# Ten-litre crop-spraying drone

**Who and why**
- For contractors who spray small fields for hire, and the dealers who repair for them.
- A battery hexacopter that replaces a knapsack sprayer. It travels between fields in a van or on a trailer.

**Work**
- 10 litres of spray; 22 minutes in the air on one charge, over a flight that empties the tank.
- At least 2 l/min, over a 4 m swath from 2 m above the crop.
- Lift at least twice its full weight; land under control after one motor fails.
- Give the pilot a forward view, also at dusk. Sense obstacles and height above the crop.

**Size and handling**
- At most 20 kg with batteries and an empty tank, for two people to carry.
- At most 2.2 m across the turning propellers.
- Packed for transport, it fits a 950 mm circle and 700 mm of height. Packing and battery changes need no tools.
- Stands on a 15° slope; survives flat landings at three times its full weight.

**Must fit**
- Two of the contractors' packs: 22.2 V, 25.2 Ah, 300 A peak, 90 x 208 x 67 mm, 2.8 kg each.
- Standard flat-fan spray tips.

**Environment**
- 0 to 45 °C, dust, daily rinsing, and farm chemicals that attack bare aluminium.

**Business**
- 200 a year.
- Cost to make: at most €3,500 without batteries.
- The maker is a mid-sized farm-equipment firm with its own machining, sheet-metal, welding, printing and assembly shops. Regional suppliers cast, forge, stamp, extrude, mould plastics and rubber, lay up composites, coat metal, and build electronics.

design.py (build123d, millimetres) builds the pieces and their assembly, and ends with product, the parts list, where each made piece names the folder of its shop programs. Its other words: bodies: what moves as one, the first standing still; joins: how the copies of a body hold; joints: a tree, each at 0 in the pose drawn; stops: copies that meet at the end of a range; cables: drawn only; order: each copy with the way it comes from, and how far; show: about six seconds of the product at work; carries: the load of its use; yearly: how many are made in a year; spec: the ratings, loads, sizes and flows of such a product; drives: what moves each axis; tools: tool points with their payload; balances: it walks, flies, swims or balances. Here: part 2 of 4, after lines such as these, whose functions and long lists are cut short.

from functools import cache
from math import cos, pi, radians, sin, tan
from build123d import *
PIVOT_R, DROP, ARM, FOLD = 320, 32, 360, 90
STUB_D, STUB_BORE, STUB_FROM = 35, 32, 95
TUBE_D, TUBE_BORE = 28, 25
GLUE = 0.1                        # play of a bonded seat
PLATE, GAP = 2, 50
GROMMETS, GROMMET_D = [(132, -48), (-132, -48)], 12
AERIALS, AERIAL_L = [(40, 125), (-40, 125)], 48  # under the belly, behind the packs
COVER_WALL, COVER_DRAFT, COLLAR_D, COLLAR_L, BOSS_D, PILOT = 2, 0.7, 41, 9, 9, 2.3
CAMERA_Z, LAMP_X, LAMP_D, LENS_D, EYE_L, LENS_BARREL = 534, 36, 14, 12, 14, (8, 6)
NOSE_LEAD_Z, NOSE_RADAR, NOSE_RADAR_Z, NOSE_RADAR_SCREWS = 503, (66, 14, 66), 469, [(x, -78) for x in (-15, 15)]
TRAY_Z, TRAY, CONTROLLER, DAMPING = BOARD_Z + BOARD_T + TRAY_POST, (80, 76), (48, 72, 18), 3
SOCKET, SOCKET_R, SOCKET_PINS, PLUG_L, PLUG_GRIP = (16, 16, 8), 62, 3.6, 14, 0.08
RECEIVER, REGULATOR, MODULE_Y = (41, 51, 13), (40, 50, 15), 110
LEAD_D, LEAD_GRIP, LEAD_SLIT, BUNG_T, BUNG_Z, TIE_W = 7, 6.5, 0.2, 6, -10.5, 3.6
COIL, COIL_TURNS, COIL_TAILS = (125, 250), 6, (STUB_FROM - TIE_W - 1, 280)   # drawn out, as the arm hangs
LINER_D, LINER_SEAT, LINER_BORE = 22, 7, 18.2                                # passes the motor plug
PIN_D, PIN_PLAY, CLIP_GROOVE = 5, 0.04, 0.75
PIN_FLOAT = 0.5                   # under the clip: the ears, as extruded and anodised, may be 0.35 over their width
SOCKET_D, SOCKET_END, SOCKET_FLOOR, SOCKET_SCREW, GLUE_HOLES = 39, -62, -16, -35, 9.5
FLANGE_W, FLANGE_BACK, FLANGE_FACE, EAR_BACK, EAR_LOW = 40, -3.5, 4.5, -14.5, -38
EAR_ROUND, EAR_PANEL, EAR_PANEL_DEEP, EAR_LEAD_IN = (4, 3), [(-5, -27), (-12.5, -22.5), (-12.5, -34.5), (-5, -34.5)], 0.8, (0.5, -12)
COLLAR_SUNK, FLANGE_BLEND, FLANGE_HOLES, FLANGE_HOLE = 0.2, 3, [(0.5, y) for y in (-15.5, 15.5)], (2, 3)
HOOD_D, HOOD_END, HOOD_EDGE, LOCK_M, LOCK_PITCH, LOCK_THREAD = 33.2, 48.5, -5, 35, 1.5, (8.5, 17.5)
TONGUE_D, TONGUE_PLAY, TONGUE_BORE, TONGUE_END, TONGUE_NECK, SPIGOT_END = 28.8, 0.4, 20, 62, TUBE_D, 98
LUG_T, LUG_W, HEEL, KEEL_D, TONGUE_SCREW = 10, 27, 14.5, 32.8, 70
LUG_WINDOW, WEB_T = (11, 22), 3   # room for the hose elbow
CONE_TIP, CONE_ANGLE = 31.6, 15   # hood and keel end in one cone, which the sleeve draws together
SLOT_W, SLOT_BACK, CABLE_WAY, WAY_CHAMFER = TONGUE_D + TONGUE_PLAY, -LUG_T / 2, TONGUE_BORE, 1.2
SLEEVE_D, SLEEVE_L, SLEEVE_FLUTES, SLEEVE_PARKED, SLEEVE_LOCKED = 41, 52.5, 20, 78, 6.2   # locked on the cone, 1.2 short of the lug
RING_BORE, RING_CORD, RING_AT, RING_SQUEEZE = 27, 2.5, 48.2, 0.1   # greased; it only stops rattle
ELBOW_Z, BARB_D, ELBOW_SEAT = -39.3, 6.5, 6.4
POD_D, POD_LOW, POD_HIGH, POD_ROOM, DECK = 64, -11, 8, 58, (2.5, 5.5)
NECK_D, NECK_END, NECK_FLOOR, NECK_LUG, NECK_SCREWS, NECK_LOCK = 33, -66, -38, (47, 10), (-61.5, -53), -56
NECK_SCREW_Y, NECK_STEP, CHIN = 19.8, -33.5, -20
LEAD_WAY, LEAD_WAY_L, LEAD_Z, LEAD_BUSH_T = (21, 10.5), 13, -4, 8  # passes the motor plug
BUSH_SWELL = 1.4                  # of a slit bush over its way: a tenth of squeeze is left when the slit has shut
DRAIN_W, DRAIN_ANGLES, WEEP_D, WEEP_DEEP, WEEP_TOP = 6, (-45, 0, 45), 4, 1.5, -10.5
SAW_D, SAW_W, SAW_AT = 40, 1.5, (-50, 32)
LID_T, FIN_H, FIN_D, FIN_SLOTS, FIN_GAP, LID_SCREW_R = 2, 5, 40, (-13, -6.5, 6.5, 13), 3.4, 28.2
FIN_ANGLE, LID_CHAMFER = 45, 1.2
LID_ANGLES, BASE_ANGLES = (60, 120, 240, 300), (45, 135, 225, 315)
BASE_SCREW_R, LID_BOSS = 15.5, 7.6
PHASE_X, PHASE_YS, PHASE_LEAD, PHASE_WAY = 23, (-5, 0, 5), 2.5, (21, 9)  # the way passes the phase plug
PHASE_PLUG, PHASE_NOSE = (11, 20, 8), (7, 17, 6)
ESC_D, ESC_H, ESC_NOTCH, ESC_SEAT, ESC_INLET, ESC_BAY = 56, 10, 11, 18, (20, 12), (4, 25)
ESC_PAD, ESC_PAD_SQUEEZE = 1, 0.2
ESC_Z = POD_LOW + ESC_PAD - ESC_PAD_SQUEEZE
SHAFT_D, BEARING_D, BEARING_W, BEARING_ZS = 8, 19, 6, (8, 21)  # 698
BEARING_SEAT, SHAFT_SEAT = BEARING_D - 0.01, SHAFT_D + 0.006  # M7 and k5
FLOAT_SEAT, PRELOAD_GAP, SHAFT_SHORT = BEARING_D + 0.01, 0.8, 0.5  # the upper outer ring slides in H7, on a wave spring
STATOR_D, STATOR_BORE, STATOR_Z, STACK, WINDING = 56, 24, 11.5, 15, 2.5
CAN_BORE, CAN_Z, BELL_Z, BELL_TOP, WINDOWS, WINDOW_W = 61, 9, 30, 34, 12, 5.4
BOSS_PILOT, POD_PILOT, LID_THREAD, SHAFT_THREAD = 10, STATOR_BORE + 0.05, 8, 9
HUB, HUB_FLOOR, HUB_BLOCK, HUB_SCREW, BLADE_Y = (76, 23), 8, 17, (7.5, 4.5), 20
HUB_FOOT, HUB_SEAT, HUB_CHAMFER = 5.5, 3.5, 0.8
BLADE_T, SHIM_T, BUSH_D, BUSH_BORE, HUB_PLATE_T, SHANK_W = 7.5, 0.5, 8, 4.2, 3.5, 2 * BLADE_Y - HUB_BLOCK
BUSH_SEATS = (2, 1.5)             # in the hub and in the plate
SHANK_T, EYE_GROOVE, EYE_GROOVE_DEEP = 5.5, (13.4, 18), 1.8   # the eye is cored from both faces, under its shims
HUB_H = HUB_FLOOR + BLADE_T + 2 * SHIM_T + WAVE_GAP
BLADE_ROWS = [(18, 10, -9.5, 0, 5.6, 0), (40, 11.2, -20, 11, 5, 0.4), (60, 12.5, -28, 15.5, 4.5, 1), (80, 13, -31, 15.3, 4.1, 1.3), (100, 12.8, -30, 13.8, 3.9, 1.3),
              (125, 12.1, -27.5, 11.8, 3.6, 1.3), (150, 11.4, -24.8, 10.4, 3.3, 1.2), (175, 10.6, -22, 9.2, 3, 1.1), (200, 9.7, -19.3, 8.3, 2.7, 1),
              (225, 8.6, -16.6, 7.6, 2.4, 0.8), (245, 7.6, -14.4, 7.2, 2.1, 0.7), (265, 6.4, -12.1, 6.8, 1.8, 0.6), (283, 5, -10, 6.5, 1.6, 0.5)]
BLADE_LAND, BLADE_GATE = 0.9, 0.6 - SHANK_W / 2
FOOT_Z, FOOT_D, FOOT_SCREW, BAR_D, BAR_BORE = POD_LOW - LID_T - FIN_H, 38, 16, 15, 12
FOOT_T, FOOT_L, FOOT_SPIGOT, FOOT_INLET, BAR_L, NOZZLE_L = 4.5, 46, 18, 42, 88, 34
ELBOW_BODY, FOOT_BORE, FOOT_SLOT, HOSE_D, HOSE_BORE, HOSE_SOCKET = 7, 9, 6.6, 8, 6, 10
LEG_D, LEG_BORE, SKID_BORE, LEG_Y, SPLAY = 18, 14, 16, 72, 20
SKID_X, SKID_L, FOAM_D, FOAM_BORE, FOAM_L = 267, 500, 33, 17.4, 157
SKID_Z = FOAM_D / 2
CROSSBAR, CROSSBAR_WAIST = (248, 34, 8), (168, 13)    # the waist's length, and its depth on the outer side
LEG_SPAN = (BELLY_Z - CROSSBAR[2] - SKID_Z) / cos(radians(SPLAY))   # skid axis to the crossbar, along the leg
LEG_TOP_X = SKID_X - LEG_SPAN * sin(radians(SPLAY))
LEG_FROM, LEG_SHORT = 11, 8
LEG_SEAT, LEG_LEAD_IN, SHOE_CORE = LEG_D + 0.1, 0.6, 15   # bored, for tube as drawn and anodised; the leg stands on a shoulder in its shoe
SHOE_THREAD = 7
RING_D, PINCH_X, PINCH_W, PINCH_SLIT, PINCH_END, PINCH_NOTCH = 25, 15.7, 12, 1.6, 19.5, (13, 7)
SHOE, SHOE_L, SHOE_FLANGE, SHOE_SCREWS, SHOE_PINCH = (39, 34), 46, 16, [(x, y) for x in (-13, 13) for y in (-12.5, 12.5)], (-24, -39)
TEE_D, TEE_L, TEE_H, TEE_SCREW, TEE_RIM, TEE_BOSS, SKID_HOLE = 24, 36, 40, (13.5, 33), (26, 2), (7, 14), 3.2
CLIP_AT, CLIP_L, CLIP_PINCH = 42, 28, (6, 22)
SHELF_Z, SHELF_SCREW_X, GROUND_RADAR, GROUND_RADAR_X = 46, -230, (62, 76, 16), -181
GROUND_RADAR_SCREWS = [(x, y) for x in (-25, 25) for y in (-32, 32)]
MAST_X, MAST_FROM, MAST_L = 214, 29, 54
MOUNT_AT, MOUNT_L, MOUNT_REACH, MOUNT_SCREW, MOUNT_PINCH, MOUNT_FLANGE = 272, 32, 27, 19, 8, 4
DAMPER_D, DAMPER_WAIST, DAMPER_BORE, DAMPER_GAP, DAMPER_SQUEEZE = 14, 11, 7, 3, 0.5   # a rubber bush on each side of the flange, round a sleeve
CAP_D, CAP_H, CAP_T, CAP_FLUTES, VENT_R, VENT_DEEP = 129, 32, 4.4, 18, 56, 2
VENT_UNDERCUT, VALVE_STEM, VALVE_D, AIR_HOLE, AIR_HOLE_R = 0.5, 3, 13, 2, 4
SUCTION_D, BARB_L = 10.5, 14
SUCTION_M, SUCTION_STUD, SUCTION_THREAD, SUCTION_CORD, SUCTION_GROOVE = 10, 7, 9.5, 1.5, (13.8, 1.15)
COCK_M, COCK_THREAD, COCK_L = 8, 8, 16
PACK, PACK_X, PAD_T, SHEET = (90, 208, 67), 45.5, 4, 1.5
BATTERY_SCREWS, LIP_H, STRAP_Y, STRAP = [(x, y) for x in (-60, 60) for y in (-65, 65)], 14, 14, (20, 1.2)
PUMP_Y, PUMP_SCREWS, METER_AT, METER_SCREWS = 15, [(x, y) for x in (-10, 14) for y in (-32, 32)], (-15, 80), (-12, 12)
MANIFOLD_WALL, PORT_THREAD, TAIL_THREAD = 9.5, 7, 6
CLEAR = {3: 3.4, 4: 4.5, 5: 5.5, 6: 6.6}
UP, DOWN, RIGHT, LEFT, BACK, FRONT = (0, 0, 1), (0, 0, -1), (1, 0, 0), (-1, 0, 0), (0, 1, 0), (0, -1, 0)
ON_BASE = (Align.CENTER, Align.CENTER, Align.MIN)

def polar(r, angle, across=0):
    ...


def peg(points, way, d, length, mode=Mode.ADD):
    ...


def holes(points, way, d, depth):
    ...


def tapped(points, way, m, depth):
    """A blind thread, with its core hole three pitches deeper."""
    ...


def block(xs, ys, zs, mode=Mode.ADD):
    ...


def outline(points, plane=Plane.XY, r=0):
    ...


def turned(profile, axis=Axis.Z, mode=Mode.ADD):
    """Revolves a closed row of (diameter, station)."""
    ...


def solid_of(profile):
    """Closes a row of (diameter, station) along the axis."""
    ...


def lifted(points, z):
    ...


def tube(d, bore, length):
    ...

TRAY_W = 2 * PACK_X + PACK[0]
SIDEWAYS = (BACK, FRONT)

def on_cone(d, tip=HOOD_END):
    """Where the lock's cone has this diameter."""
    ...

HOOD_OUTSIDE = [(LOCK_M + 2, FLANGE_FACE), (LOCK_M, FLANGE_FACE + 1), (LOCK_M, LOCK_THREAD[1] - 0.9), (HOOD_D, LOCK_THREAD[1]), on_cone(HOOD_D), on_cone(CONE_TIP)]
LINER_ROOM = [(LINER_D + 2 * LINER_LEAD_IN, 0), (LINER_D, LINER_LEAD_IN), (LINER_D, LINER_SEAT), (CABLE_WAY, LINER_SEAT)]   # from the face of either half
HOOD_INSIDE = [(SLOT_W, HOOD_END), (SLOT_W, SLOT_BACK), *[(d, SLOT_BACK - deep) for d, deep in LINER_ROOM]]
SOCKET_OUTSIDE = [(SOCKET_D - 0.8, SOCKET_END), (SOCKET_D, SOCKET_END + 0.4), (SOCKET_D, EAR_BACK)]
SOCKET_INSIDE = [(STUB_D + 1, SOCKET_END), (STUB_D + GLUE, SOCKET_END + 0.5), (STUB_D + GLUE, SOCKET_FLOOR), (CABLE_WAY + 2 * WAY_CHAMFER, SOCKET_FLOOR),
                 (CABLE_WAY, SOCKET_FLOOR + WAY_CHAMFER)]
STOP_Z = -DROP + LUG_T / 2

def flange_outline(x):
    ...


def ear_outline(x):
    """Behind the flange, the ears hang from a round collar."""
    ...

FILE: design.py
def ear_profile():
    """The ears from the side, with their lower corners rounded."""
    with BuildSketch(Plane.XZ) as s:
        with Locations((EAR_BACK, EAR_LOW)):
            Rectangle(FLANGE_FACE - EAR_BACK, -EAR_LOW, align=Align.MIN)
        for corner, r in zip(s.vertices().group_by(Axis.Y)[0].sort_by(Axis.X), EAR_ROUND):
            fillet(s.vertices().sort_by_distance(corner)[0], r)
    return s.sketch


def ear_panel(y):
    return outline(EAR_PANEL, Plane.XZ.offset(-y), r=1.8)


def flange_blend():
    """Runs from the collar up the back of the flange's two top corners."""
    r, collar = FLANGE_W / 2 - 0.04, Plane.XY.offset(-COLLAR_SUNK)
    with BuildPart() as p:
        with BuildSketch(collar):
            with Locations((FLANGE_BACK - FLANGE_BLEND, r + FLANGE_BLEND)):
                Rectangle(FLANGE_BLEND, FLANGE_BLEND + 1, align=(Align.MIN, Align.MAX))
                Circle(FLANGE_BLEND, mode=Mode.SUBTRACT)
        revolve(axis=Axis(collar.origin, RIGHT), revolution_arc=180)
        extrude(flange_outline(FLANGE_BACK), FLANGE_BLEND, dir=LEFT, mode=Mode.INTERSECT)
    return p.part


def make_hinge_socket():
    """The fixed half: a socket on the stub, a flange with two ears, and a threaded hood that is open below."""
    with BuildPart() as p:
        extrude(flange_outline(FLANGE_BACK), FLANGE_FACE - FLANGE_BACK, dir=RIGHT)
        extrude(ear_outline(EAR_BACK), FLANGE_BACK - EAR_BACK, dir=RIGHT)
        add(flange_blend())
        holes(lifted(FLANGE_HOLES, FLANGE_W / 2), DOWN, *FLANGE_HOLE)
        with BuildSketch(Plane.XZ):
            with Locations((EAR_BACK, EAR_LOW)):
                Rectangle(FLANGE_FACE - EAR_BACK, max(EAR_ROUND), align=Align.MIN)
            add(Plane.XZ.to_local_coords(ear_profile()), mode=Mode.SUBTRACT)
        extrude(amount=FLANGE_W, both=True, mode=Mode.SUBTRACT)
        turned(solid_of(SOCKET_OUTSIDE), Axis.X)
        turned(solid_of(HOOD_OUTSIDE), Axis.X)
        turned(solid_of([*SOCKET_INSIDE, *reversed(HOOD_INSIDE)]), Axis.X, Mode.SUBTRACT)
        block((SLOT_BACK, HOOD_END), (-SLOT_W / 2, SLOT_W / 2), (EAR_LOW, 0), Mode.SUBTRACT)
        block((FLANGE_FACE, HOOD_END), (-30, 30), (EAR_LOW, HOOD_EDGE), Mode.SUBTRACT)
        block((EAR_BACK, SLOT_BACK), (-SLOT_W / 2, SLOT_W / 2), (EAR_LOW, STOP_Z), Mode.SUBTRACT)  # the heel's room and stop
        holes([(0, -FLANGE_W / 2, -DROP)], BACK, PIN_D, FLANGE_W)
        lead_in, top = EAR_LEAD_IN
        for side in (1, -1):
            extrude(ear_panel(side * FLANGE_W / 2), EAR_PANEL_DEEP, both=True, mode=Mode.SUBTRACT)
            wedge = [(FLANGE_FACE - lead_in, side * SLOT_W / 2), (FLANGE_FACE, side * SLOT_W / 2), (FLANGE_FACE, side * (SLOT_W / 2 + lead_in))]
            extrude(outline(wedge, Plane.XY.offset(top)), top - EAR_LOW, dir=DOWN, mode=Mode.SUBTRACT)
        for way in SIDEWAYS:
            holes([(SOCKET_SCREW, 0, 0)], way, 3, SOCKET_D)
            holes([(SOCKET_SCREW + x, 0, 0) for x in (GLUE_HOLES, -GLUE_HOLES)], way, 2, SOCKET_D)
    return p.part


KEEL_END, WINDOW_Z = HOOD_END, -DROP - HEEL + WEB_T + LUG_WINDOW[1] / 2
KEEL = [(KEEL_D, LUG_T / 2), on_cone(KEEL_D), on_cone(CONE_TIP)]
TONGUE_OUTSIDE = [(TONGUE_NECK, KEEL_END), (TONGUE_NECK, TONGUE_END),
                  (TUBE_BORE - GLUE, TONGUE_END), (TUBE_BORE - GLUE, SPIGOT_END - 0.6), (TUBE_BORE - 1.3, SPIGOT_END)]
TONGUE_INSIDE = [*[(d, deep - LUG_T / 2) for d, deep in LINER_ROOM], (TONGUE_BORE, SPIGOT_END - 0.6), (TONGUE_BORE + 1.2, SPIGOT_END)]


def tongue_outline(x, d=TONGUE_D, stock=0):
    with BuildSketch(Plane.YZ.offset(x)) as s:
        Circle(d / 2 + stock)
        Rectangle(LUG_W + 2 * stock, DROP + HEEL + stock, align=(Align.CENTER, Align.MAX))
    return s.sketch


def make_hinge_tongue():
    """The moving half: a hollow tongue with a keel, a lug whose heel is the lower stop, and a spigot in the tube.
    The lug carries the hose elbow, so that the hose along the arm keeps its length as the arm is raised."""
    with BuildPart() as p:
        extrude(tongue_outline(-LUG_T / 2, TONGUE_NECK), LUG_T / 2, dir=RIGHT)
        extrude(tongue_outline(0), KEEL_END, dir=RIGHT)
        turned([*KEEL, (100, KEEL_END), (100, LUG_T / 2)], Axis.X, Mode.SUBTRACT)
        turned(solid_of(TONGUE_OUTSIDE), Axis.X)
        turned(solid_of(TONGUE_INSIDE), Axis.X, Mode.SUBTRACT)
        with BuildSketch(Plane.YZ):
            with Locations((0, WINDOW_Z)):
                RectangleRounded(*LUG_WINDOW, 4.2)
        extrude(amount=LUG_T / 2, both=True, mode=Mode.SUBTRACT)
        holes([(0, 0, -DROP - HEEL)], UP, ELBOW_SEAT, WEB_T + 4)
        holes([(0, -LUG_W / 2, -DROP)], BACK, PIN_D, LUG_W)
        holes([(TONGUE_SCREW, -TUBE_D / 2, 0)], BACK, 3, TUBE_D)
    return p.part


LINER_L, LINER_PRESS = LINER_SEAT - 0.3, LINER_D + 0.1
LINER_OUTSIDE = [(LINER_D - 0.7, 0), (LINER_PRESS, 0.6), (LINER_PRESS, LINER_L)]
LINER_INSIDE = [(CABLE_WAY, 0), (LINER_BORE, 1.6), (LINER_BORE, LINER_L - 2.6), (LINER_BORE + 0.8, LINER_L - 1), (LINER_D - 1, LINER_L)]


def make_lead_liner():
    """A bell mouth in each half of the hinge, just under the faces that butt: the lead slides on acetal"""
    with BuildPart() as p:
        turned([*LINER_OUTSIDE, *reversed(LINER_INSIDE)])
    return p.part


PIN_FIT, PIN_GRIP = PIN_D - PIN_PLAY, FLANGE_W + PIN_FLOAT
PIN_OUTSIDE = [(7.4, -1.3), (8, -1), (8, 0), (PIN_FIT, 0), (PIN_FIT, PIN_GRIP), (4, PIN_GRIP), (4, PIN_GRIP + CLIP_GROOVE),
               (PIN_FIT, PIN_GRIP + CLIP_GROOVE), (PIN_FIT, PIN_GRIP + 1.8), (PIN_FIT - 0.6, PIN_GRIP + 2.1)]


def make_hinge_pin():
    with BuildPart() as p:
        turned(solid_of(PIN_OUTSIDE))
    return p.part


SLEEVE_STOP, RING_GROOVE, SLEEVE_TAIL = HOOD_END - SLEEVE_LOCKED, (TUBE_D + 2 * RING_CORD * (1 - RING_SQUEEZE), 3.4), TUBE_D + 0.3
SLEEVE_THREAD, SLEEVE_RELIEF = (3, 12), LOCK_M + 0.4
CONE_END = on_cone(CONE_TIP - 0.5, SLEEVE_STOP)
SLEEVE_OUTSIDE = [(SLEEVE_D - 1, 0), (SLEEVE_D, 0.5), (SLEEVE_D, 34), (37.5, SLEEVE_L - 3), (34, SLEEVE_L)]
SLEEVE_INSIDE = [(SLEEVE_RELIEF, 0), (SLEEVE_RELIEF, SLEEVE_THREAD[0]), *[(LOCK_M, z) for z in SLEEVE_THREAD], (SLEEVE_RELIEF, SLEEVE_THREAD[1]), (SLEEVE_RELIEF, SLEEVE_THREAD[1] + 3),
                 (HOOD_D + 0.1, SLEEVE_THREAD[1] + 3), on_cone(HOOD_D + 0.1, SLEEVE_STOP), CONE_END, (SLEEVE_TAIL, CONE_END[1]),
                 (SLEEVE_TAIL, RING_AT - RING_GROOVE[1] / 2), (RING_GROOVE[0], RING_AT - RING_GROOVE[1] / 2), (RING_GROOVE[0], RING_AT + RING_GROOVE[1] / 2),
                 (SLEEVE_TAIL, RING_AT + RING_GROOVE[1] / 2), (SLEEVE_TAIL, SLEEVE_L)]


def sleeve_section(stock=0):
    with BuildSketch() as s:
        Circle(SLEEVE_D / 2 + stock)
        with PolarLocations(SLEEVE_D / 2 + 1, SLEEVE_FLUTES):
            Circle(2, mode=Mode.SUBTRACT)
    return s.sketch


def make_lock_sleeve():
    with BuildPart() as p:
        turned([*SLEEVE_OUTSIDE, *reversed(SLEEVE_INSIDE)])
        extrude(sleeve_section(1), SLEEVE_L, mode=Mode.INTERSECT)
    return p.part


# Drives

LID_SCREWS = [polar(LID_SCREW_R, a) for a in LID_ANGLES]
BASE_SCREWS = [polar(BASE_SCREW_R, a) for a in BASE_ANGLES]
NECK_PINCH = [(x, side * NECK_SCREW_Y) for x in NECK_SCREWS for side in (1, -1)]
HUB_SCREWS = [(sx * HUB_SCREW[0], sy * HUB_SCREW[1]) for sx in (1, -1) for sy in (1, -1)]
BLADE_PIVOTS = [(0, BLADE_Y), (0, -BLADE_Y)]
FOOT_SCREWS = [polar(side * FOOT_SCREW, FIN_ANGLE) for side in (1, -1)]   # a driver passes hose tail, valve and the cap's wings


def lead_way():
    with BuildSketch(Plane.YZ.offset(NECK_FLOOR)) as s:
        with Locations((0, LEAD_Z)):
            SlotOverall(*LEAD_WAY)
    return s.sketch


def phase_way():
    with BuildSketch(Plane.XY.offset(DECK[0])) as s:
        with Locations((PHASE_X, 0)):
            SlotOverall(*PHASE_WAY, rotation=90)
    return s.sketch


def pod_room(boss, z=POD_LOW):
    with BuildSketch(Plane.XY.offset(z)) as s:
        Circle(POD_ROOM / 2)
        with Locations(*LID_SCREWS):
            Circle(boss / 2, mode=Mode.SUBTRACT)
        fillet([v for v in s.vertices() if abs(v.Y) > 5], 4.2)
    return s.sketch


def make_motor_pod():
    """A drum for the controller, with a slit neck on the tube. The lid's bosses key the controller, and widen into four seats for it."""
    with BuildPart() as p:
        with BuildSketch(Plane.XY.offset(POD_LOW)) as plan:
            Circle(POD_D / 2)
            Rectangle(-NECK_FLOOR, NECK_D, align=(Align.MAX, Align.CENTER))
            fillet([v for v in plan.vertices() if NECK_FLOOR + 1 < v.X < 0], 6.5)
        extrude(amount=POD_HIGH - POD_LOW)
        block((NECK_FLOOR, NECK_STEP), (-NECK_D / 2, NECK_D / 2), (CHIN, NECK_D / 2))
        with BuildSketch(Plane.YZ.offset(NECK_FLOOR)) as neck:
            Circle(NECK_D / 2)
            Rectangle(*NECK_LUG)
            fillet([v for v in neck.vertices() if abs(v.X) < NECK_D / 2 and abs(v.Y) > 1], 3.2)
        extrude(amount=NECK_END - NECK_FLOOR)
        holes([(NECK_END, 0, 0)], RIGHT, TUBE_D, NECK_FLOOR - NECK_END)
        extrude(lead_way(), LEAD_WAY_L, dir=RIGHT, mode=Mode.SUBTRACT)
        extrude(pod_room(LID_BOSS), ESC_Z + ESC_H - POD_LOW, dir=UP, mode=Mode.SUBTRACT)
        extrude(pod_room(ESC_SEAT, ESC_Z + ESC_H), DECK[0] - ESC_Z - ESC_H, dir=UP, mode=Mode.SUBTRACT)
        holes([(0, 0, DECK[1])], UP, POD_ROOM, POD_HIGH - DECK[1])
        for d, points in ((POD_PILOT, [(0, 0)]), (CLEAR[3], BASE_SCREWS)):
            holes(lifted(points, DECK[0]), UP, d, DECK[1] - DECK[0])
        extrude(phase_way(), DECK[1] - DECK[0], mode=Mode.SUBTRACT)
        with Locations(*[Rot(0, 0, a) * Pos(POD_D / 2, 0, DECK[1]) for a in DRAIN_ANGLES]):
            Box(POD_D - POD_ROOM + 2, DRAIN_W, POD_HIGH - DECK[1], align=ON_BASE, mode=Mode.SUBTRACT)
        block((POD_ROOM / 2 - 1, POD_D / 2), (-WEEP_D / 2, WEEP_D / 2), (POD_LOW, POD_LOW + WEEP_DEEP), Mode.SUBTRACT)
        holes([(NECK_FLOOR, 0, CHIN)], UP, WEEP_D, WEEP_TOP - CHIN)  # passes under the tube's end
        tapped(lifted(LID_SCREWS, POD_LOW), UP, 3, LID_THREAD)
        with BuildSketch():
            with Locations(*[(SAW_AT[0] - 15, side * SAW_AT[1]) for side in (1, -1)]):
                SlotCenterToCenter(30, SAW_D)
        extrude(amount=SAW_W / 2, both=True, mode=Mode.SUBTRACT)
        holes(lifted(NECK_PINCH, NECK_LUG[1] / 2), UP, 6, 10)
        holes(lifted(NECK_PINCH, 0), UP, CLEAR[3], NECK_LUG[1])
        holes(lifted(NECK_PINCH, 0), DOWN, 3, NECK_LUG[1])
        holes([(NECK_LOCK, 0, 0)], DOWN, 3, NECK_D)
    return p.part


def slit_bush(way, thick, leads, grip):
    """Slit from one end, so that it goes round its leads; its way presses the slit shut."""
    with BuildPart() as p:
        with BuildSketch():
            SlotOverall(*[size + BUSH_SWELL for size in way])
        extrude(amount=thick)
        holes([(x, 0, 0) for x in leads], UP, grip, thick)
        block((leads[0], way[0]), (-LEAD_SLIT / 2, LEAD_SLIT / 2), (0, thick), Mode.SUBTRACT)
    return p.part


def make_lead_bush():
    """Controller, lead and plug come out of the pod as one"""
    return slit_bush(LEAD_WAY, LEAD_BUSH_T, [0], LEAD_GRIP)


def make_phase_bush():
    """Keeps spray out of the pod and the stator's leads off the deck"""
    return slit_bush(PHASE_WAY, DECK[1] - DECK[0], PHASE_YS, PHASE_LEAD - 0.2)


def controller_plan():
    """Notched for the lid's bosses, for the arm lead, and for the phase plug."""
    with BuildSketch() as s:
        Circle(ESC_D / 2)
        with Locations(*LID_SCREWS):
            Circle(ESC_NOTCH / 2, mode=Mode.SUBTRACT)
        for x, width, side in ((-ESC_INLET[0], ESC_INLET[1], -1), (*ESC_BAY, 1)):
            with Locations((x + side * ESC_D / 2, 0)):
                RectangleRounded(ESC_D, width, 2, mode=Mode.SUBTRACT)
    return s.sketch


def make_thermal_pad():
    with BuildPart() as p:
        extrude(controller_plan(), ESC_PAD)
    return p.part


def fin_slots(z=0):
    with BuildSketch(Plane.XY.offset(z)) as s:
        with Locations(*[polar(0, FIN_ANGLE, y) for y in FIN_SLOTS]):
            Rectangle(FIN_D + 8, FIN_GAP, rotation=FIN_ANGLE)
    return s.sketch


def make_pod_lid():
    """Its inner face on z = 0. The fins cool the controller, and the middle one takes a nozzle bar."""
    with BuildPart() as p:
        peg([(0, 0, -LID_T)], DOWN, FIN_D, FIN_H)
        extrude(fin_slots(-LID_T), FIN_H, dir=DOWN, mode=Mode.SUBTRACT)
        turned(solid_of([(POD_D - 2 * LID_CHAMFER, -LID_T), (POD_D, LID_CHAMFER - LID_T), (POD_D, 0)]))
        holes(lifted(LID_SCREWS, 0), DOWN, CLEAR[3], LID_T)
        holes(lifted(FOOT_SCREWS, 0), DOWN, 3, LID_T + FIN_H)
    return p.part


BASE_TOP = BEARING_ZS[1] + BEARING_W - 0.5
BASE_OUTSIDE = [(STATOR_BORE - 0.6, DECK[0]), (STATOR_BORE, DECK[0] + 0.3), (STATOR_BORE, DECK[1]), (38, DECK[1]), (38, 8.5), (27, 8.5), (27, STATOR_Z),
                (STATOR_BORE - 0.04, STATOR_Z), (STATOR_BORE - 0.04, BASE_TOP - 0.4), (STATOR_BORE - 0.8, BASE_TOP)]
BASE_INSIDE = [(BEARING_D + 0.6, DECK[0]), (BEARING_SEAT, DECK[0] + 0.3), (BEARING_SEAT, BEARING_ZS[0] + BEARING_W), (16, BEARING_ZS[0] + BEARING_W),
               (16, BEARING_ZS[1] - PRELOAD_GAP), (FLOAT_SEAT, BEARING_ZS[1] - PRELOAD_GAP), (FLOAT_SEAT, BASE_TOP - 0.3), (BEARING_D + 0.6, BASE_TOP)]


def make_motor_base():
    with BuildPart() as p:
        turned([*BASE_OUTSIDE, *reversed(BASE_INSIDE)])
        holes(lifted(BASE_SCREWS, DECK[1]), UP, 3, 3)
    return p.part


BELL_LOW, BELL_WEB, WINDOW_FROM, WINDOW_LOW = BEARING_ZS[1] + BEARING_W, 31.2, 23, 30.8
CAN_SEAT = CAN_BORE + 0.05        # the magnet ring is pressed on over 3 mm, with retaining compound; heat only tightens it
BELL_OUTSIDE = [(CAN_BORE - 0.6, BELL_LOW), (CAN_SEAT, BELL_LOW + 0.3), (CAN_SEAT, BELL_Z), (POD_D, BELL_Z), (POD_D, BELL_TOP - 0.4), (POD_D - 0.8, BELL_TOP)]
BELL_UNDER = [(SHAFT_D, BELL_LOW), (11, BELL_LOW), (11, 28), (25, 28), (25, BELL_WEB), (57, BELL_WEB), (57, BELL_LOW)]


def make_motor_bell():
    with BuildPart() as p:
        turned([*BELL_UNDER, *BELL_OUTSIDE, (SHAFT_D, BELL_TOP)])
        with BuildSketch(Plane.XY.offset(WINDOW_LOW)):
            with PolarLocations(WINDOW_FROM + 8, WINDOWS):
                SlotOverall(16, WINDOW_W)
        extrude(amount=5, mode=Mode.SUBTRACT)
        holes(lifted(HUB_SCREWS, BELL_LOW), UP, 3, BELL_TOP - BELL_LOW)
    return p.part


# The shaft ends short of the lower ring, so that its screw clamps both inner rings and their spacer, and no balls.
SHAFT_PRESS, SHAFT_END = SHAFT_D + 0.04, BEARING_ZS[0] + SHAFT_SHORT
SHAFT_OUTSIDE = [(SHAFT_D - 0.6, SHAFT_END), (SHAFT_SEAT, SHAFT_END + 0.3), (SHAFT_SEAT, BELL_LOW + 0.2), (SHAFT_PRESS, BELL_LOW + 0.5), (SHAFT_PRESS, BELL_TOP),
                 (BOSS_PILOT - 0.04, BELL_TOP), (BOSS_PILOT - 0.04, BELL_TOP + 2.1), (BOSS_PILOT - 0.8, BELL_TOP + 2.5)]


def make_motor_shaft():
    with BuildPart() as p:
        turned(solid_of(SHAFT_OUTSIDE))
        tapped([(0, 0, SHAFT_END)], UP, 5, SHAFT_THREAD)
    return p.part


def make_propeller_hub():
    """Its seat on z = 0. The middle block carries the top plate and stops the blades."""
    with BuildPart() as p:
        for length, z, h in ((HUB[0] - 18, 0, HUB_FOOT), (HUB[0], HUB_FOOT, HUB_FLOOR - HUB_FOOT)):
            with BuildSketch(Plane.XY.offset(z)):
                SlotOverall(length, HUB[1], rotation=90)
            extrude(amount=h)
        block((-HUB[1] / 2, HUB[1] / 2), (-HUB_BLOCK / 2, HUB_BLOCK / 2), (HUB_FLOOR, HUB_H))
        holes([(0, 0, 0)], UP, BOSS_PILOT, 3)
        holes(lifted(HUB_SCREWS, 0), UP, CLEAR[3], HUB_H)
        holes(lifted(HUB_SCREWS, HUB_SEAT), UP, 6, HUB_H)
        holes(lifted(BLADE_PIVOTS, 0), UP, 4, HUB_FLOOR)
        holes(lifted(BLADE_PIVOTS, HUB_FLOOR), DOWN, BUSH_D, BUSH_SEATS[0])
    return p.part


def make_hub_plate():
    with BuildPart() as p:
        with BuildSketch():
            SlotOverall(*HUB, rotation=90)
        extrude(amount=HUB_PLATE_T)
        chamfer(p.edges().group_by(Axis.Z)[-1], HUB_CHAMFER)
        holes(lifted(BLADE_PIVOTS, 0), UP, CLEAR[4], HUB_PLATE_T)
        holes(lifted(BLADE_PIVOTS, 0), UP, BUSH_D, BUSH_SEATS[1])
    return p.part


BUSH_L = HUB_H - HUB_FLOOR + sum(BUSH_SEATS)
BUSH_OUTSIDE = [(BUSH_D - 0.6, 0), (BUSH_D + 0.03, 0.3), (BUSH_D + 0.03, BUSH_SEATS[0]), (BUSH_D - 0.04, BUSH_SEATS[0] + 0.3), (BUSH_D - 0.04, BUSH_L - 0.3), (BUSH_D - 0.6, BUSH_L)]


def make_blade_bush():
    """Pressed into the hub; the plate slips over its other end."""
    with BuildPart() as p:
        turned([*BUSH_OUTSIDE, (BUSH_BORE, BUSH_L), (BUSH_BORE, 0)])
    return p.part


def blade_lines(row):
    """Middle line and half thickness of a blade section, from the leading to the trailing edge."""
    x, lead, trail, pitch, thick, camber = row
    for u, full in ((0, 0), (0.06, 0.52), (0.16, 0.85), (0.32, 1), (0.55, 0.85), (0.8, 0.42), (1, 0)):
        y = lead + (trail - lead) * u
        yield Vector(x, y, y * tan(radians(pitch)) + camber * 4 * u * (1 - u)), (BLADE_LAND + (thick - BLADE_LAND) * full) / 2


def blade_section(row):
    over, under = ([mid + Vector(0, 0, side * half) for mid, half in blade_lines(row)] for side in (1, -1))
    steps = [k / 6 for k in range(7)]
    return Face(Wire([Edge.make_spline(over, parameters=steps), Edge.make_line(over[-1], under[-1]), Edge.make_spline(under, parameters=steps), Edge.make_line(under[0], over[0])]))


@cache
def make_ccw_blade():
    """Pivot on the z axis, span along x."""
    with BuildPart() as p:
        loft([blade_section(row) for row in BLADE_ROWS])
        with BuildSketch():
            Circle(SHANK_W / 2 - 0.3)
            split(bisect_by=Plane.YZ.offset(BLADE_GATE))  # flat for the gate
        extrude(amount=BLADE_T / 2, both=True)
        with BuildSketch():
            with Locations((4, 0)):
                RectangleRounded(18, SHANK_W, 2, align=(Align.MIN, Align.CENTER))
            with Locations((10, 0)):
                RectangleRounded(19, SHANK_W - 5, 6, align=(Align.MIN, Align.CENTER))
        extrude(amount=SHANK_T / 2, both=True)
        holes([(0, 0, -BLADE_T)], UP, BUSH_D + 0.2, 2 * BLADE_T)
        (inner, outer), floor = EYE_GROOVE, BLADE_T / 2 - EYE_GROOVE_DEEP
        for side in (1, -1):
            turned([(inner + 0.4, side * floor), (outer - 0.4, side * floor), (outer, side * BLADE_T / 2), (inner, side * BLADE_T / 2)], mode=Mode.SUBTRACT)
    return p.part


def make_cw_blade():
    with BuildPart() as p:
        add(make_ccw_blade())
        mirror(about=Plane.XZ, mode=Mode.REPLACE)
    return p.part

# Nozzle bars and mast

FOOT_OUTSIDE = [(BAR_BORE - 1, -FOOT_L - FOOT_SPIGOT), (BAR_BORE - GLUE, -FOOT_L - FOOT_SPIGOT + 0.5), (BAR_BORE - GLUE, -FOOT_L), (BAR_D, -FOOT_L), (BAR_D, -FOOT_T), (FOOT_D, -FOOT_T), (FOOT_D, 0)]
FOOT_TIP, FOOT_ROOF = -FOOT_L - FOOT_SPIGOT, ELBOW_BODY / 2 - FOOT_INLET
BAR_HOSE = (-FOOT_L - BAR_L - HOSE_SOCKET, -FOOT_INLET - ELBOW_BODY / 2)


def foot_slot():
    with BuildSketch(Plane.YZ) as s:
        with Locations((0, FOOT_TIP)):
            SlotCenterToCenter(2 * (-FOOT_INLET - FOOT_TIP), FOOT_SLOT, rotation=90)
    return s.sketch


def make_nozzle_foot():
    """The elbow slides up the bore with its inlet in the slot, and the bar shuts it in."""
    with BuildPart() as p:
        turned(solid_of(FOOT_OUTSIDE))
        holes([(0, 0, FOOT_ROOF)], DOWN, FOOT_BORE, FOOT_ROOF - FOOT_TIP)
        extrude(foot_slot(), BAR_D, dir=LEFT, mode=Mode.SUBTRACT)
        holes(lifted(FOOT_SCREWS, 0), DOWN, CLEAR[3], FOOT_T)
    return p.part


def make_bar_hose():
    """Polyurethane, drawn free. It butts on the elbow and in the nozzle body, so that it can leave neither"""
    return tube(HOSE_D, HOSE_BORE, BAR_HOSE[1] - BAR_HOSE[0])


def make_nozzle_bar():
    return tube(BAR_D, BAR_BORE, BAR_L)


def make_mast():
    return tube(BAR_D, BAR_BORE, MAST_L)


def make_mast_clamp():
    """A slit ring on the stub, whose axis is the x axis, with a spigot for the mast."""
    with BuildPart() as p:
        peg([(-8, 0, 0)], RIGHT, STUB_D + 5, 16)
        block((-8, 8), (-28, -17), (-5, 5))
        peg([(0, 0, 17)], UP, BAR_D, MAST_FROM - 17)
        peg([(0, 0, MAST_FROM)], UP, BAR_BORE - 2 * GLUE, 12)
        holes([(-8, 0, 0)], RIGHT, STUB_D, 16)
        block((-8, 8), (-28, 0), (-0.8, 0.8), Mode.SUBTRACT)
        holes([(0, -24, -5)], UP, CLEAR[3], 10)
        holes([(0, 0, 20)], UP, 6, 30)
        block((-8, 0), (-2.5, 2.5), (20.2, 27), Mode.SUBTRACT)  # antenna lead
        block((-8, 0), (-1.5, 1.5), (27, MAST_FROM + 12), Mode.SUBTRACT)  # the lead is laid in from the side, once its plug has passed the mast
    return p.part


# Landing gear. Along a leg, z runs up from the skid's axis and x points outboard.

LEG_L = LEG_SPAN - LEG_SHORT - LEG_FROM


def make_leg():
    return tube(LEG_D, LEG_BORE, LEG_L)


SKID_HOLES = [(LEG_D / 2, 0, SKID_L / 2 + y) for y in (LEG_Y, -LEG_Y)]


def make_skid():
    with BuildPart() as p:
        add(tube(LEG_D, SKID_BORE, SKID_L))
        holes(SKID_HOLES, LEFT, SKID_HOLE, 3)
    return p.part


def make_foot_sleeve():
    return tube(FOAM_D, FOAM_BORE, FOAM_L)


def pinch_ring(*backs, bore=LEG_D, slit=True):
    """Section of a slit clamp on a leg, with the rectangles (x0, x1, width) that carry it."""
    with BuildSketch() as s:
        Circle(RING_D / 2)
        RectangleRounded(PINCH_END, PINCH_W, 1, align=(Align.MIN, Align.CENTER))
        fillet([v for v in s.vertices() if 5 < v.X < RING_D / 2 and abs(v.Y) > 1], 3.2)
        for x0, x1, width in backs:
            with Locations(((x0 + x1) / 2, 0)):
                RectangleRounded(x1 - x0, width, 1)
        Circle(bore / 2, mode=Mode.SUBTRACT)
        if slit:
            Rectangle(40, PINCH_SLIT, align=(Align.MIN, Align.CENTER), mode=Mode.SUBTRACT)
    return s.sketch


def pinch_holes(stations, far):
    """Two screws across the slit, each in an ear of its own."""
    holes([(PINCH_X, 0, z) for z in stations], FRONT, CLEAR[3], PINCH_W)
    holes([(PINCH_X, 0, z) for z in stations], BACK, far, PINCH_W)
    with BuildSketch(Plane.XZ) as notch:
        with Locations((PINCH_NOTCH[0] + 10, sum(stations) / 2)):
            SlotOverall(20, PINCH_NOTCH[1])
    extrude(notch.sketch, PINCH_W, both=True, mode=Mode.SUBTRACT)


def leg_seat(mouth, floor):
    """The bore for a leg between two stations, with a lead-in at its mouth."""
    inward = 1 if floor > mouth else -1
    turned(solid_of([(LEG_SEAT + 2 * LEG_LEAD_IN, mouth), (LEG_SEAT, mouth + inward * LEG_LEAD_IN), (LEG_SEAT, floor)]), mode=Mode.SUBTRACT)


def shoe_section(slit=True):
    return pinch_ring((-SHOE[0] / 2, SHOE[0] / 2, SHOE[1]), bore=SHOE_CORE, slit=slit)


LEVEL = Rot(0, SPLAY, 0)          # level axes, seen from a leg


def make_leg_shoe():
    """The origin is where the leg's axis meets the crossbar; the top is mitred to lie flat. A landing goes through the shoulder, not through the clamp."""
    with BuildPart() as p:
        extrude(shoe_section(), SHOE_FLANGE, both=True)
        extrude(pinch_ring(bore=SHOE_CORE), -SHOE_L)
        leg_seat(-SHOE_L, -LEG_SHORT)
        split(bisect_by=Plane(LEVEL), keep=Keep.BOTTOM)
        pinch_holes(SHOE_PINCH, 3)
        tapped([(LEVEL * Pos(x, y, 0)).position for x, y in SHOE_SCREWS], -Plane(LEVEL).z_dir, 4, SHOE_THREAD)
    return p.part


def make_crossbar():
    """Lies between the belly and two shoes, and takes the legs' bending off the plate. Its waist leaves the clamps' screws free."""
    (length, w, t), (waist, cut) = CROSSBAR, CROSSBAR_WAIST
    half = [(length / 2, -w / 2), (length / 2, w / 2), (waist / 2, w / 2), (waist / 2, w / 2 - cut)]
    with BuildPart() as p:
        extrude(outline(half + [(-x, y) for x, y in reversed(half)], r=3), t)
        holes([(side * (LEG_TOP_X + x), y, 0) for side in (1, -1) for x, y in SHOE_SCREWS], UP, CLEAR[4], t)
    return p.part


def mount_section(slit=True):
    return pinch_ring((-MOUNT_REACH + 1, -8, 8), (-MOUNT_REACH, -MOUNT_REACH + MOUNT_FLANGE, 2 * MOUNT_SCREW + 15), bore=LEG_SEAT - 0.7, slit=slit)


def make_tank_mount():
    with BuildPart() as p:
        extrude(mount_section(), MOUNT_L / 2, both=True)
        leg_seat(MOUNT_L / 2, -MOUNT_L / 2)
        pinch_holes((MOUNT_PINCH, -MOUNT_PINCH), 3)
        holes([(-MOUNT_REACH, y, 0) for y in (MOUNT_SCREW, -MOUNT_SCREW)], RIGHT, DAMPER_WAIST, MOUNT_FLANGE)
    return p.part


def make_skid_tee():
    """Slit in the plane of both tubes, so that two screws close it on leg and skid; a third, from outboard, pins the skid."""
    with BuildPart() as p:
        peg([(0, -TEE_L / 2, 0)], BACK, TEE_D, TEE_L)
        peg([(0, 0, 0)], UP, TEE_D, TEE_H)
        for way, far in ((UP, TEE_H), (BACK, TEE_L / 2), (FRONT, TEE_L / 2)):
            peg([Vector(way) * (far - TEE_RIM[1])], way, *TEE_RIM)
        peg([(0, 0, 0)], RIGHT, *TEE_BOSS)
        holes([(0, 0, 0)], RIGHT, PILOT, TEE_BOSS[1])
        peg([(-5, y, TEE_SCREW[1]) for y in (TEE_SCREW[0], -TEE_SCREW[0])], RIGHT, 9, 10)
        block((-3, 3), (-TEE_SCREW[0], TEE_SCREW[0]), (0, TEE_SCREW[1]))
        holes([(0, -TEE_L / 2, 0)], BACK, LEG_D, TEE_L)
        holes([(0, 0, LEG_FROM)], UP, LEG_D, TEE_H)
        block((-0.5, 0.5), (-TEE_L, TEE_L), (0, TEE_H), Mode.SUBTRACT)
        for way, x in ((RIGHT, 5), (LEFT, -5)):
            holes([(x, y, TEE_SCREW[1]) for y in (TEE_SCREW[0], -TEE_SCREW[0])], way, 6.8, 8)
        holes([(-5, y, TEE_SCREW[1]) for y in (TEE_SCREW[0], -TEE_SCREW[0])], RIGHT, CLEAR[3], 10)
    return p.part


SHELF_FOOT = LEVEL * Pos(-SKID_X - SHELF_SCREW_X, 0, SHELF_Z + PLATE - SKID_Z)


def make_shelf_clip():
    """Clamps a leg and reaches down to the radar shelf."""
    with BuildPart() as p:
        extrude(Pos(0, 0, CLIP_AT) * pinch_ring(), CLIP_L)
        with Locations(SHELF_FOOT):
            Box(13, 14, 20, align=ON_BASE)
        block((-24, -10), (-7, 7), (CLIP_AT + 2, CLIP_AT + 18))
        pinch_holes([CLIP_AT + z for z in CLIP_PINCH], CLEAR[3])
        with Locations(SHELF_FOOT):
            Cylinder(PILOT / 2, 10, align=ON_BASE, mode=Mode.SUBTRACT)
    return p.part


SHELF_HOLES = [(SHELF_SCREW_X - GROUND_RADAR_X, y) for y in (LEG_Y, -LEG_Y)] + GROUND_RADAR_SCREWS
SHELF_DRILLED = {CLEAR[3]: SHELF_HOLES, 2.5: [(33.5, y) for y in (31, -31)]}


def make_radar_shelf():
    """About the middle of the terrain radar, which looks down through the window."""
    half = [(-57, -80), (-42, -80), (-15, -57), (37, -36), (37, -26), (31, -22)]
    with BuildPart() as p:
        extrude(outline(half + [(x, -y) for x, y in reversed(half)], r=3), PLATE)
        with BuildSketch():
            RectangleRounded(46, 52, 5)
            with Locations((-18, 46), (-18, -46)):
                SlotOverall(12, 6)
        extrude(amount=PLATE, mode=Mode.SUBTRACT)
        for d, points in SHELF_DRILLED.items():
            holes(lifted(points, 0), UP, d, PLATE)
    return p.part


# Bought parts, to their outside sizes

def socket_head(m, top, deep):
    with BuildSketch(Plane.XY.offset(top)) as key:
        RegularPolygon({3: 2, 4: 2.5, 5: 3}[m] / 2, 6, major_radius=False)
    extrude(key.sketch, -deep, mode=Mode.SUBTRACT)


def make_cap_screw(m, length):
    head = {3: 5.5, 4: 7}[m]
    with BuildPart() as p:
        turned(solid_of([(0.76 * m, -length), (m, 0.12 * m - length), (m, 0), (head, 0), (head, 0.9 * m), (0.9 * head, m)]))
        socket_head(m, m, 0.55 * m)
    return p.part


def make_button_screw(m, length):
    with BuildPart() as p:
        turned(solid_of([(0.76 * m, -length), (m, 0.12 * m - length), (m, 0), (1.9 * m, 0), (1.9 * m, 0.08 * m), (1.72 * m, 0.22 * m), (0.9 * m, 0.55 * m)]))
        socket_head(m, 0.55 * m, 0.35 * m)
    return p.part


def make_sems_screw(m, length):
    """With a captive washer, whose underside is on z = 0."""
    with BuildPart() as p:
        with Locations((0, 0, 0.2 * m)):
            add(make_button_screw(m, length))
        peg([(0, 0, 0)], UP, 2.25 * m, 0.2 * m)
    return p.part


def make_thin_nut():
    with BuildPart() as p:
        with BuildSketch():
            RegularPolygon(5, 6, major_radius=False)
        extrude(amount=3.2)
        holes([(0, 0, 0)], UP, 6, 3.2)
    return p.part


def make_tapping_screw(length):
    with BuildPart() as p:
        turned(solid_of([(0.6, -length), (2.9, 2.3 - length), (2.9, 0), (5.5, 0), (5.5, 1.4), (3.6, 2.4)]))
        for turn in (0, 90):
            with Locations(Pos(0, 0, 2.4) * Rot(0, 0, turn)):
                Box(3, 0.7, 2.4, mode=Mode.SUBTRACT)
    return p.part


def make_set_screw():
    with BuildPart() as p:
        turned(solid_of([(2.3, -4), (3, -3.64), (3, 0)]))
    return p.part


def make_lock_nut():
    with BuildPart() as p:
        with BuildSketch():
            RegularPolygon(2.75, 6, major_radius=False)
        extrude(amount=2.4)
        turned(solid_of([(5.2, 2.4), (4.4, 4)]))
        holes([(0, 0, 0)], UP, 3, 4)
    return p.part


def make_e_clip():
    with BuildPart() as p:
        add(tube(9, 4, 0.7))
        block((0, 5), (-1.7, 1.7), (0, 0.7), Mode.SUBTRACT)
    return p.part


def make_o_ring(bore, cord):
    with BuildPart() as p:
        Torus((bore + cord) / 2, cord / 2)
    return p.part


def make_grommet(leads):
    """Slit, and tight in the plate, with a tight hole (x, y, diameter) for each lead."""
    waist = GROMMET_D + 0.2
    with BuildPart() as p:
        turned(solid_of([(15, -1.5), (15, 0), (waist, 0), (waist, PLATE), (15, PLATE), (15, PLATE + 1.5)]))
        for x, y, d in leads:
            holes([(x, y, -1.5)], UP, d, PLATE + 3)
    return p.part


STUD_L = MOUNT_FLANGE + 2 * DAMPER_GAP


def make_tank_damper():
    """Its spigot is pressed into the mount's flange, and keeps the sleeve off it; its head is drawn free."""
    head, spigot = DAMPER_GAP + DAMPER_SQUEEZE, (DAMPER_WAIST + 0.2, -MOUNT_FLANGE / 2)
    with BuildPart() as p:
        turned([(DAMPER_BORE, spigot[1]), spigot, (spigot[0], 0), (DAMPER_D, 0), (DAMPER_D, head), (DAMPER_BORE, head)])
    return p.part


def make_lead_tie():
    """Drawn tight on the lead against the bung, it takes the fold's pull, and keeps the plug in until it is released."""
    with BuildPart() as p:
        add(tube(LEAD_D + 2.2, LEAD_D, TIE_W))
        block((LEAD_D / 2 + 0.5, LEAD_D / 2 + 5), (-2.5, 2.5), (0, TIE_W))
    return p.part


def make_lead_coil():
    """The arm lead's retractile length, along z, with one tail in the bung and the other on the stub's axis.
    Its turns close up to 45. They stand at 125 and pull 7 N while the arm hangs, and at 80 and 3 N once it is raised"""
    r, length = -BUNG_Z, COIL[1] - COIL[0]
    turns = Edge.make_helix(length / COIL_TURNS, length, r, (0, 0, COIL[0])).rotate(Axis.Z, 90)
    with BuildPart() as p:
        with BuildLine():
            tail = Line((r, 0, COIL_TAILS[0]), (r, 0, STUB_FROM + BUNG_T + 1))
            Spline(tail @ 1, turns @ 0, tangents=(UP, turns % 0))
            add(turns)
            Spline(turns @ 1, (0, 0, COIL_TAILS[1]), tangents=(turns % 1, UP))
        with BuildSketch(Plane(tail @ 0)):
            Circle(LEAD_D / 2)
        sweep()
    return p.part


def make_vent_valve():
    """Its skirt lies under z = 0, over two air holes."""
    floor = CAP_T - VENT_DEEP
    with BuildPart() as p:
        turned(solid_of([(5, -1.6), (VALVE_D, -0.5), (VALVE_D, 0), (VALVE_STEM + 0.2, 0), (VALVE_STEM + 0.2, floor), (VALVE_STEM + 1.4, floor), (VALVE_STEM, floor + 0.8)]))
    return p.part


def make_drain_cock():
    """Shut, with its shoulder on z = 0; a turn of its barrel opens it."""
    with BuildPart() as p:
        turned(solid_of([(8, -COCK_L), (13, 2 - COCK_L), (15, 5 - COCK_L), (15, 0), (COCK_M, 0), (COCK_M, TAIL_THREAD)]))
        holes([(0, 0, TAIL_THREAD)], DOWN, 5, TAIL_THREAD + 4)
        holes([(0, 0, -COCK_L)], UP, 5, COCK_L - 7)
    return p.part


AERIAL_STUD = 8


def make_aerial():
    with BuildPart() as p:
        turned(solid_of([(5, -AERIAL_L), (8, 2 - AERIAL_L), (9, -8), (12, -6), (12, 0), (6, 0), (6, AERIAL_STUD)]))
    return p.part


def make_speed_controller():
    """Potted, with its lead, on a heat spreader; the phase socket opens into its bay."""
    deep, w, h = PHASE_NOSE
    with BuildPart() as p:
        extrude(controller_plan(), ESC_H)
        extrude(Pos(0, 0, ESC_H / 2) * keyed(w, h, ESC_BAY[0]), deep, dir=LEFT, mode=Mode.SUBTRACT)
    return p.part


def make_phase_plug():
    """Moulded onto the stator's leads, with a lip seal on its keyed nose; its shoulder on x = 0."""
    deep, w, h = PHASE_NOSE
    with BuildPart() as p:
        with BuildSketch(Plane.YZ):
            SlotOverall(*PHASE_PLUG[1:])
        extrude(amount=PHASE_PLUG[0])
        extrude(keyed(w + PLUG_GRIP, h + PLUG_GRIP, 0), deep, dir=LEFT)
    return p.part


def make_balance_weight():
    """Putty inside the bell's rim, between two windows; the balancing machine gives its place and size"""
    rim = BELL_UNDER[-1][0] / 2
    with BuildPart() as p:
        revolve(outline([(rim - 2.5, BELL_WEB), (rim, BELL_WEB), (rim, BELL_WEB - 3), (rim - 1, BELL_WEB - 3)], Plane.XZ), Axis.Z, 180 / WINDOWS)
    return p.part


def make_stator():
    with BuildPart() as p:
        with BuildSketch(Plane.XY.offset(STATOR_Z)):
            Circle(STATOR_D / 2)
            with PolarLocations(STATOR_D / 2, 24):
                Rectangle(3.6, 1.6, mode=Mode.SUBTRACT)
        extrude(amount=STACK)
        turned([(35, STATOR_Z - WINDING), (51, STATOR_Z - WINDING), (51, STATOR_Z + STACK + WINDING), (35, STATOR_Z + STACK + WINDING)])
        holes([(0, 0, STATOR_Z)], UP, STATOR_BORE, STACK)
    return p.part


def make_magnet_ring():
    with BuildPart() as p:
        turned([(CAN_BORE, CAN_Z), (POD_D, CAN_Z), (POD_D, BELL_Z), (CAN_BORE, BELL_Z)])
        with BuildSketch(Plane.XY.offset(STATOR_Z)):
            with PolarLocations(STATOR_D / 2 + 1.7, 28):
                Rectangle(2.6, 5.4)
        extrude(amount=STACK)
    return p.part


def case(size, r=3):
    """A module standing on z = 0."""
    with BuildPart() as p:
        with BuildSketch():
            RectangleRounded(size[0], size[1], r)
        extrude(amount=size[2])
    return p.part


def make_pack():
    with BuildPart() as p:
        Box(*PACK, align=ON_BASE)
        fillet(p.edges().filter_by(Axis.Z), 6)
        chamfer(p.edges().group_by(Axis.Z)[-1], 1)
    return p.part


STRAP_H = SHEET + PAD_T + PACK[2]


def make_strap():
    with BuildPart() as p:
        with BuildSketch(Plane.XZ):
            with Locations((0, STRAP_H / 2)):
                RectangleRounded(TRAY_W + 2 * STRAP[1], STRAP_H + 2 * STRAP[1], STRAP[1])
                Rectangle(TRAY_W, STRAP_H, mode=Mode.SUBTRACT)
        extrude(amount=STRAP[0] / 2, both=True)
    return p.part


def make_eye(d):
    """Camera or lamp in a round case; its face on z = 0."""
    with BuildPart() as p:
        turned(solid_of([(d, -EYE_L), (d, 0), (d - 3, 0.8)]))
    return p.part


def make_camera():
    with BuildPart() as p:
        add(make_eye(LENS_D))
        peg([(0, 0, 0)], UP, *LENS_BARREL)
    return p.part


def make_nose_radar():
    with BuildPart() as p:
        Box(*NOSE_RADAR, align=(Align.CENTER, Align.MAX, Align.CENTER))
        fillet(p.edges().filter_by(Axis.Y), 2)
        peg([(-NOSE_RADAR[0] / 2, -NOSE_RADAR[1] / 2, -12)], LEFT, 4.2, 10)  # capped service port
        holes(NOSE_RADAR_HOLES, FRONT, 3, 7)
    return p.part


NOSE_RADAR_HOLES = [(x, 0, z + CAMERA_Z - NOSE_RADAR_Z) for x, z in NOSE_RADAR_SCREWS]


def make_ground_radar():
    with BuildPart() as p:
        add(case(GROUND_RADAR, 2))
        chamfer(p.edges().group_by(Axis.Z)[-1], 1)
        peg([(GROUND_RADAR[0] / 2, 0, GROUND_RADAR[2] / 2)], RIGHT, 8, 3)  # breather
        holes(lifted(GROUND_RADAR_SCREWS, GROUND_RADAR[2]), DOWN, 5, 1.6)
        peg(lifted(GROUND_RADAR_SCREWS, GROUND_RADAR[2] - 1.6), UP, 3.8, 1.4)  # the sunk screws of its cover
        holes(lifted(GROUND_RADAR_SCREWS, 0), UP, 3, 7)
    return p.part


def make_antenna():
    with BuildPart() as p:
        with BuildSketch(Plane.XZ):
            with BuildLine():
                Polyline((0, 20), (0, -10), (BAR_BORE / 2 - GLUE / 2, -10), (BAR_BORE / 2 - GLUE / 2, 0), (9, 0), (22, 5), (28.5, 12), (28.5, 14), (25, 16))
                RadiusArc((25, 16), (0, 20), -80)
            make_face()
        revolve(axis=Axis.Z)
    return p.part


def make_barb(m, bore):
    """A threaded hose tail; its shoulder on z = 0."""
    with BuildPart() as p:
        turned(solid_of([(m, -TAIL_THREAD), (m, 0), (BARB_D, 0), (BARB_D, 10), (BARB_D - 0.8, 11), (BARB_D, 11), (BARB_D - 1, BARB_L)]))
        with BuildSketch():
            RegularPolygon(m / 2 + 1, 6, major_radius=False)
        extrude(amount=3)
        holes([(0, 0, BARB_L)], DOWN, bore, BARB_L + TAIL_THREAD)
    return p.part


def make_suction_barb():
    """A threaded hose tail. Its hexagon seats on z = 0, and so squeezes the O-ring in its groove by 23%"""
    groove, deep = SUCTION_GROOVE
    with BuildPart() as p:
        with BuildSketch():
            RegularPolygon(7.5, 6, major_radius=False)
        extrude(amount=4)
        holes([(0, 0, 0)], UP, groove, deep)
        turned(solid_of([(SUCTION_M - 2, -SUCTION_STUD), (SUCTION_M, 1 - SUCTION_STUD), (SUCTION_M, 4), (SUCTION_D, 4), (SUCTION_D, 10), (SUCTION_D - 0.8, 11), (SUCTION_D, 11), (SUCTION_D - 1.5, BARB_L)]))
        holes([(0, 0, BARB_L)], DOWN, 6, BARB_L + SUCTION_STUD)
    return p.part


ELBOW_LEG, CLIP_W = 17, 6


def make_elbow():
    with BuildPart() as p:
        Box(ELBOW_BODY, ELBOW_BODY, ELBOW_BODY)
        chamfer(p.edges(), 1)
        for way in (RIGHT, DOWN):
            peg([(0, 0, 0)], way, BARB_D, ELBOW_LEG)
        for way in (RIGHT, DOWN):
            holes([tuple(-2 * v for v in way)], way, 4.2, ELBOW_LEG + 2)
    return p.part


def make_hose_clip(tail):
    """An ear clip, drawn as one with the hose's wall under it; the tail's tip is at z = 0"""
    with BuildPart() as p:
        peg([(0, 0, -2)], DOWN, tail + 3, CLIP_W)
        block((-1.5, 1.5), (0, tail / 2 + 3), (-2 - CLIP_W, -2))
        holes([(0, 0, -2)], DOWN, tail, CLIP_W)
    return p.part


def make_nozzle_body():
    """With its anti-drip diaphragm valve at the side, and a push-in socket for the hose at the top."""
    with BuildPart() as p:
        turned(solid_of([(BAR_BORE - GLUE, 12), (BAR_BORE - GLUE, 0), (24, 0), (27, -3), (27, -11), (21, -12), (21, -NOZZLE_L), (17, -NOZZLE_L), (17, -NOZZLE_L - 12)]))
        peg([(0, 0, -22)], BACK, 17, 18)
        peg([(0, 16, -22)], BACK, 24, 15)
        holes([(x, 19, z - 22) for x, z in (polar(12.8, a) for a in range(0, 360, 30))], BACK, 3.6, 12)  # flutes of the valve's cap
        holes([(0, 0, 12)], DOWN, HOSE_BORE, NOZZLE_L + 24)
        turned(solid_of([(HOSE_D + 1.4, 12), (HOSE_D + 0.4, 11), (HOSE_D + 0.4, 1), (HOSE_D - 0.2, 0), (HOSE_D - 0.2, -HOSE_SOCKET)]), mode=Mode.SUBTRACT)
    return p.part


def make_nozzle_cap():
    with BuildPart() as p:
        turned([(17, 0), (27, 0), (27, -11), (23, -12), (22, -21), (10, -21), (10, -14), (17, -14)])
        for side in (1, -1):
            block((side * 12, side * 16.5), (-2, 2), (-13, -1))
    return p.part


def make_nozzle_tip():
    with BuildPart() as p:
        turned([(5, 0), (15, 0), (15, -2), (10, -2), (10, -29), (1, -29), (1, -27), (5, -25)])
        block((-6, 6), (-0.6, 0.6), (-29, -27.5), Mode.SUBTRACT)
    return p.part


def make_strainer():
    with BuildPart() as p:
        turned([(0, 26), (20, 26), (20, 5.5), (22.09, 5.5), (22.09, 0), (17.5, 0), (17.5, 24.5), (0, 24.5)])
        with Locations(*[Pos(0, 0, 14.5) * Rot(0, 0, a) for a in (0, 60, 120)]):
            Box(30, 6, 17, mode=Mode.SUBTRACT)
    return p.part


PUMP_AXIS_Z, PUMP_INLET, PUMP_OUTLET = -27, (42, 0, -62), (42, 38, -27)


def make_pump():
    """Hangs from its foot on z = 0: controller in the middle, diaphragm head toward +x."""
    with BuildPart() as p:
        block((-16, 20), (-38, 38), (-6, 0))
        block((-22, 22), (-24, 24), (-51, -4))
        block((22, 61), (-26, 26), (-52, -2))
        peg([(-22, 0, PUMP_AXIS_Z)], LEFT, 8, 30)
        peg([PUMP_INLET], UP, SUCTION_D, 12)
        peg([PUMP_OUTLET], FRONT, BARB_D, 14)
        holes([PUMP_INLET], UP, 7, PUMP_AXIS_Z - PUMP_INLET[2] + 3)
        holes([PUMP_OUTLET], FRONT, 4.2, PUMP_OUTLET[1])
        holes(lifted(PUMP_SCREWS, 0), DOWN, 3, 6)
    return p.part


def make_pump_rotor():
    with BuildPart() as p:
        peg([(-22.5, 0, PUMP_AXIS_Z)], LEFT, 44, 39.5)
        holes([(-22.5, 0, PUMP_AXIS_Z)], LEFT, 8.05, 29.6)
    return p.part


METER_Z, METER_HALF = -15, 29


def make_flow_meter():
    with BuildPart() as p:
        peg([(0, 0, 0)], DOWN, 34, 24)
        peg([(-METER_HALF, 0, METER_Z)], RIGHT, BARB_D, 2 * METER_HALF)
        holes([(-METER_HALF, 0, METER_Z)], RIGHT, 4.2, 2 * METER_HALF)
        holes([(x, 0, 0) for x in METER_SCREWS], DOWN, 3, 7)
    return p.part


def make_socket(size, mouth):
    """A keyed socket along x, its mouth toward +x."""
    with BuildPart() as p:
        Box(*size)
        extrude(keyed(size[1] - 2, size[2] - 2, size[0] / 2), mouth, dir=LEFT, mode=Mode.SUBTRACT)
    return p.part


def keyed(w, h, x):
    return outline([(-w / 2, -h / 2), (w / 2 - 2, -h / 2), (w / 2, 2 - h / 2), (w / 2, h / 2 - 2), (w / 2 - 2, h / 2), (-w / 2, h / 2)], Plane.YZ.offset(x))


def port(at, way):
    """A place whose x axis points out of a case."""
    return Plane(origin=at, x_dir=way, z_dir=BACK if way == UP else UP).location


CONTROLLER_PORTS = {
    **{name: port((x, -CONTROLLER[1] / 2, z), FRONT) for name, x, z in (("signal", 0, 5), ("nose radar", -14, 5), ("lamp 1", 6, 13), ("lamp 2", -6, 13))},
    **{name: port((way[0] * CONTROLLER[0] / 2, y, 9), way) for name, y, way in (("antenna", -12, RIGHT), ("meter", -25, RIGHT), ("ground radar", -25, LEFT))},
    **{name: port((10, y, CONTROLLER[2]), UP) for name, y in (("regulator", -28), ("receiver", 28))},
}
RECEIVER_PORTS = {name: port((x, -RECEIVER[1] / 2, 7), FRONT) for name, x in (("camera", -6), ("controller", 6))}
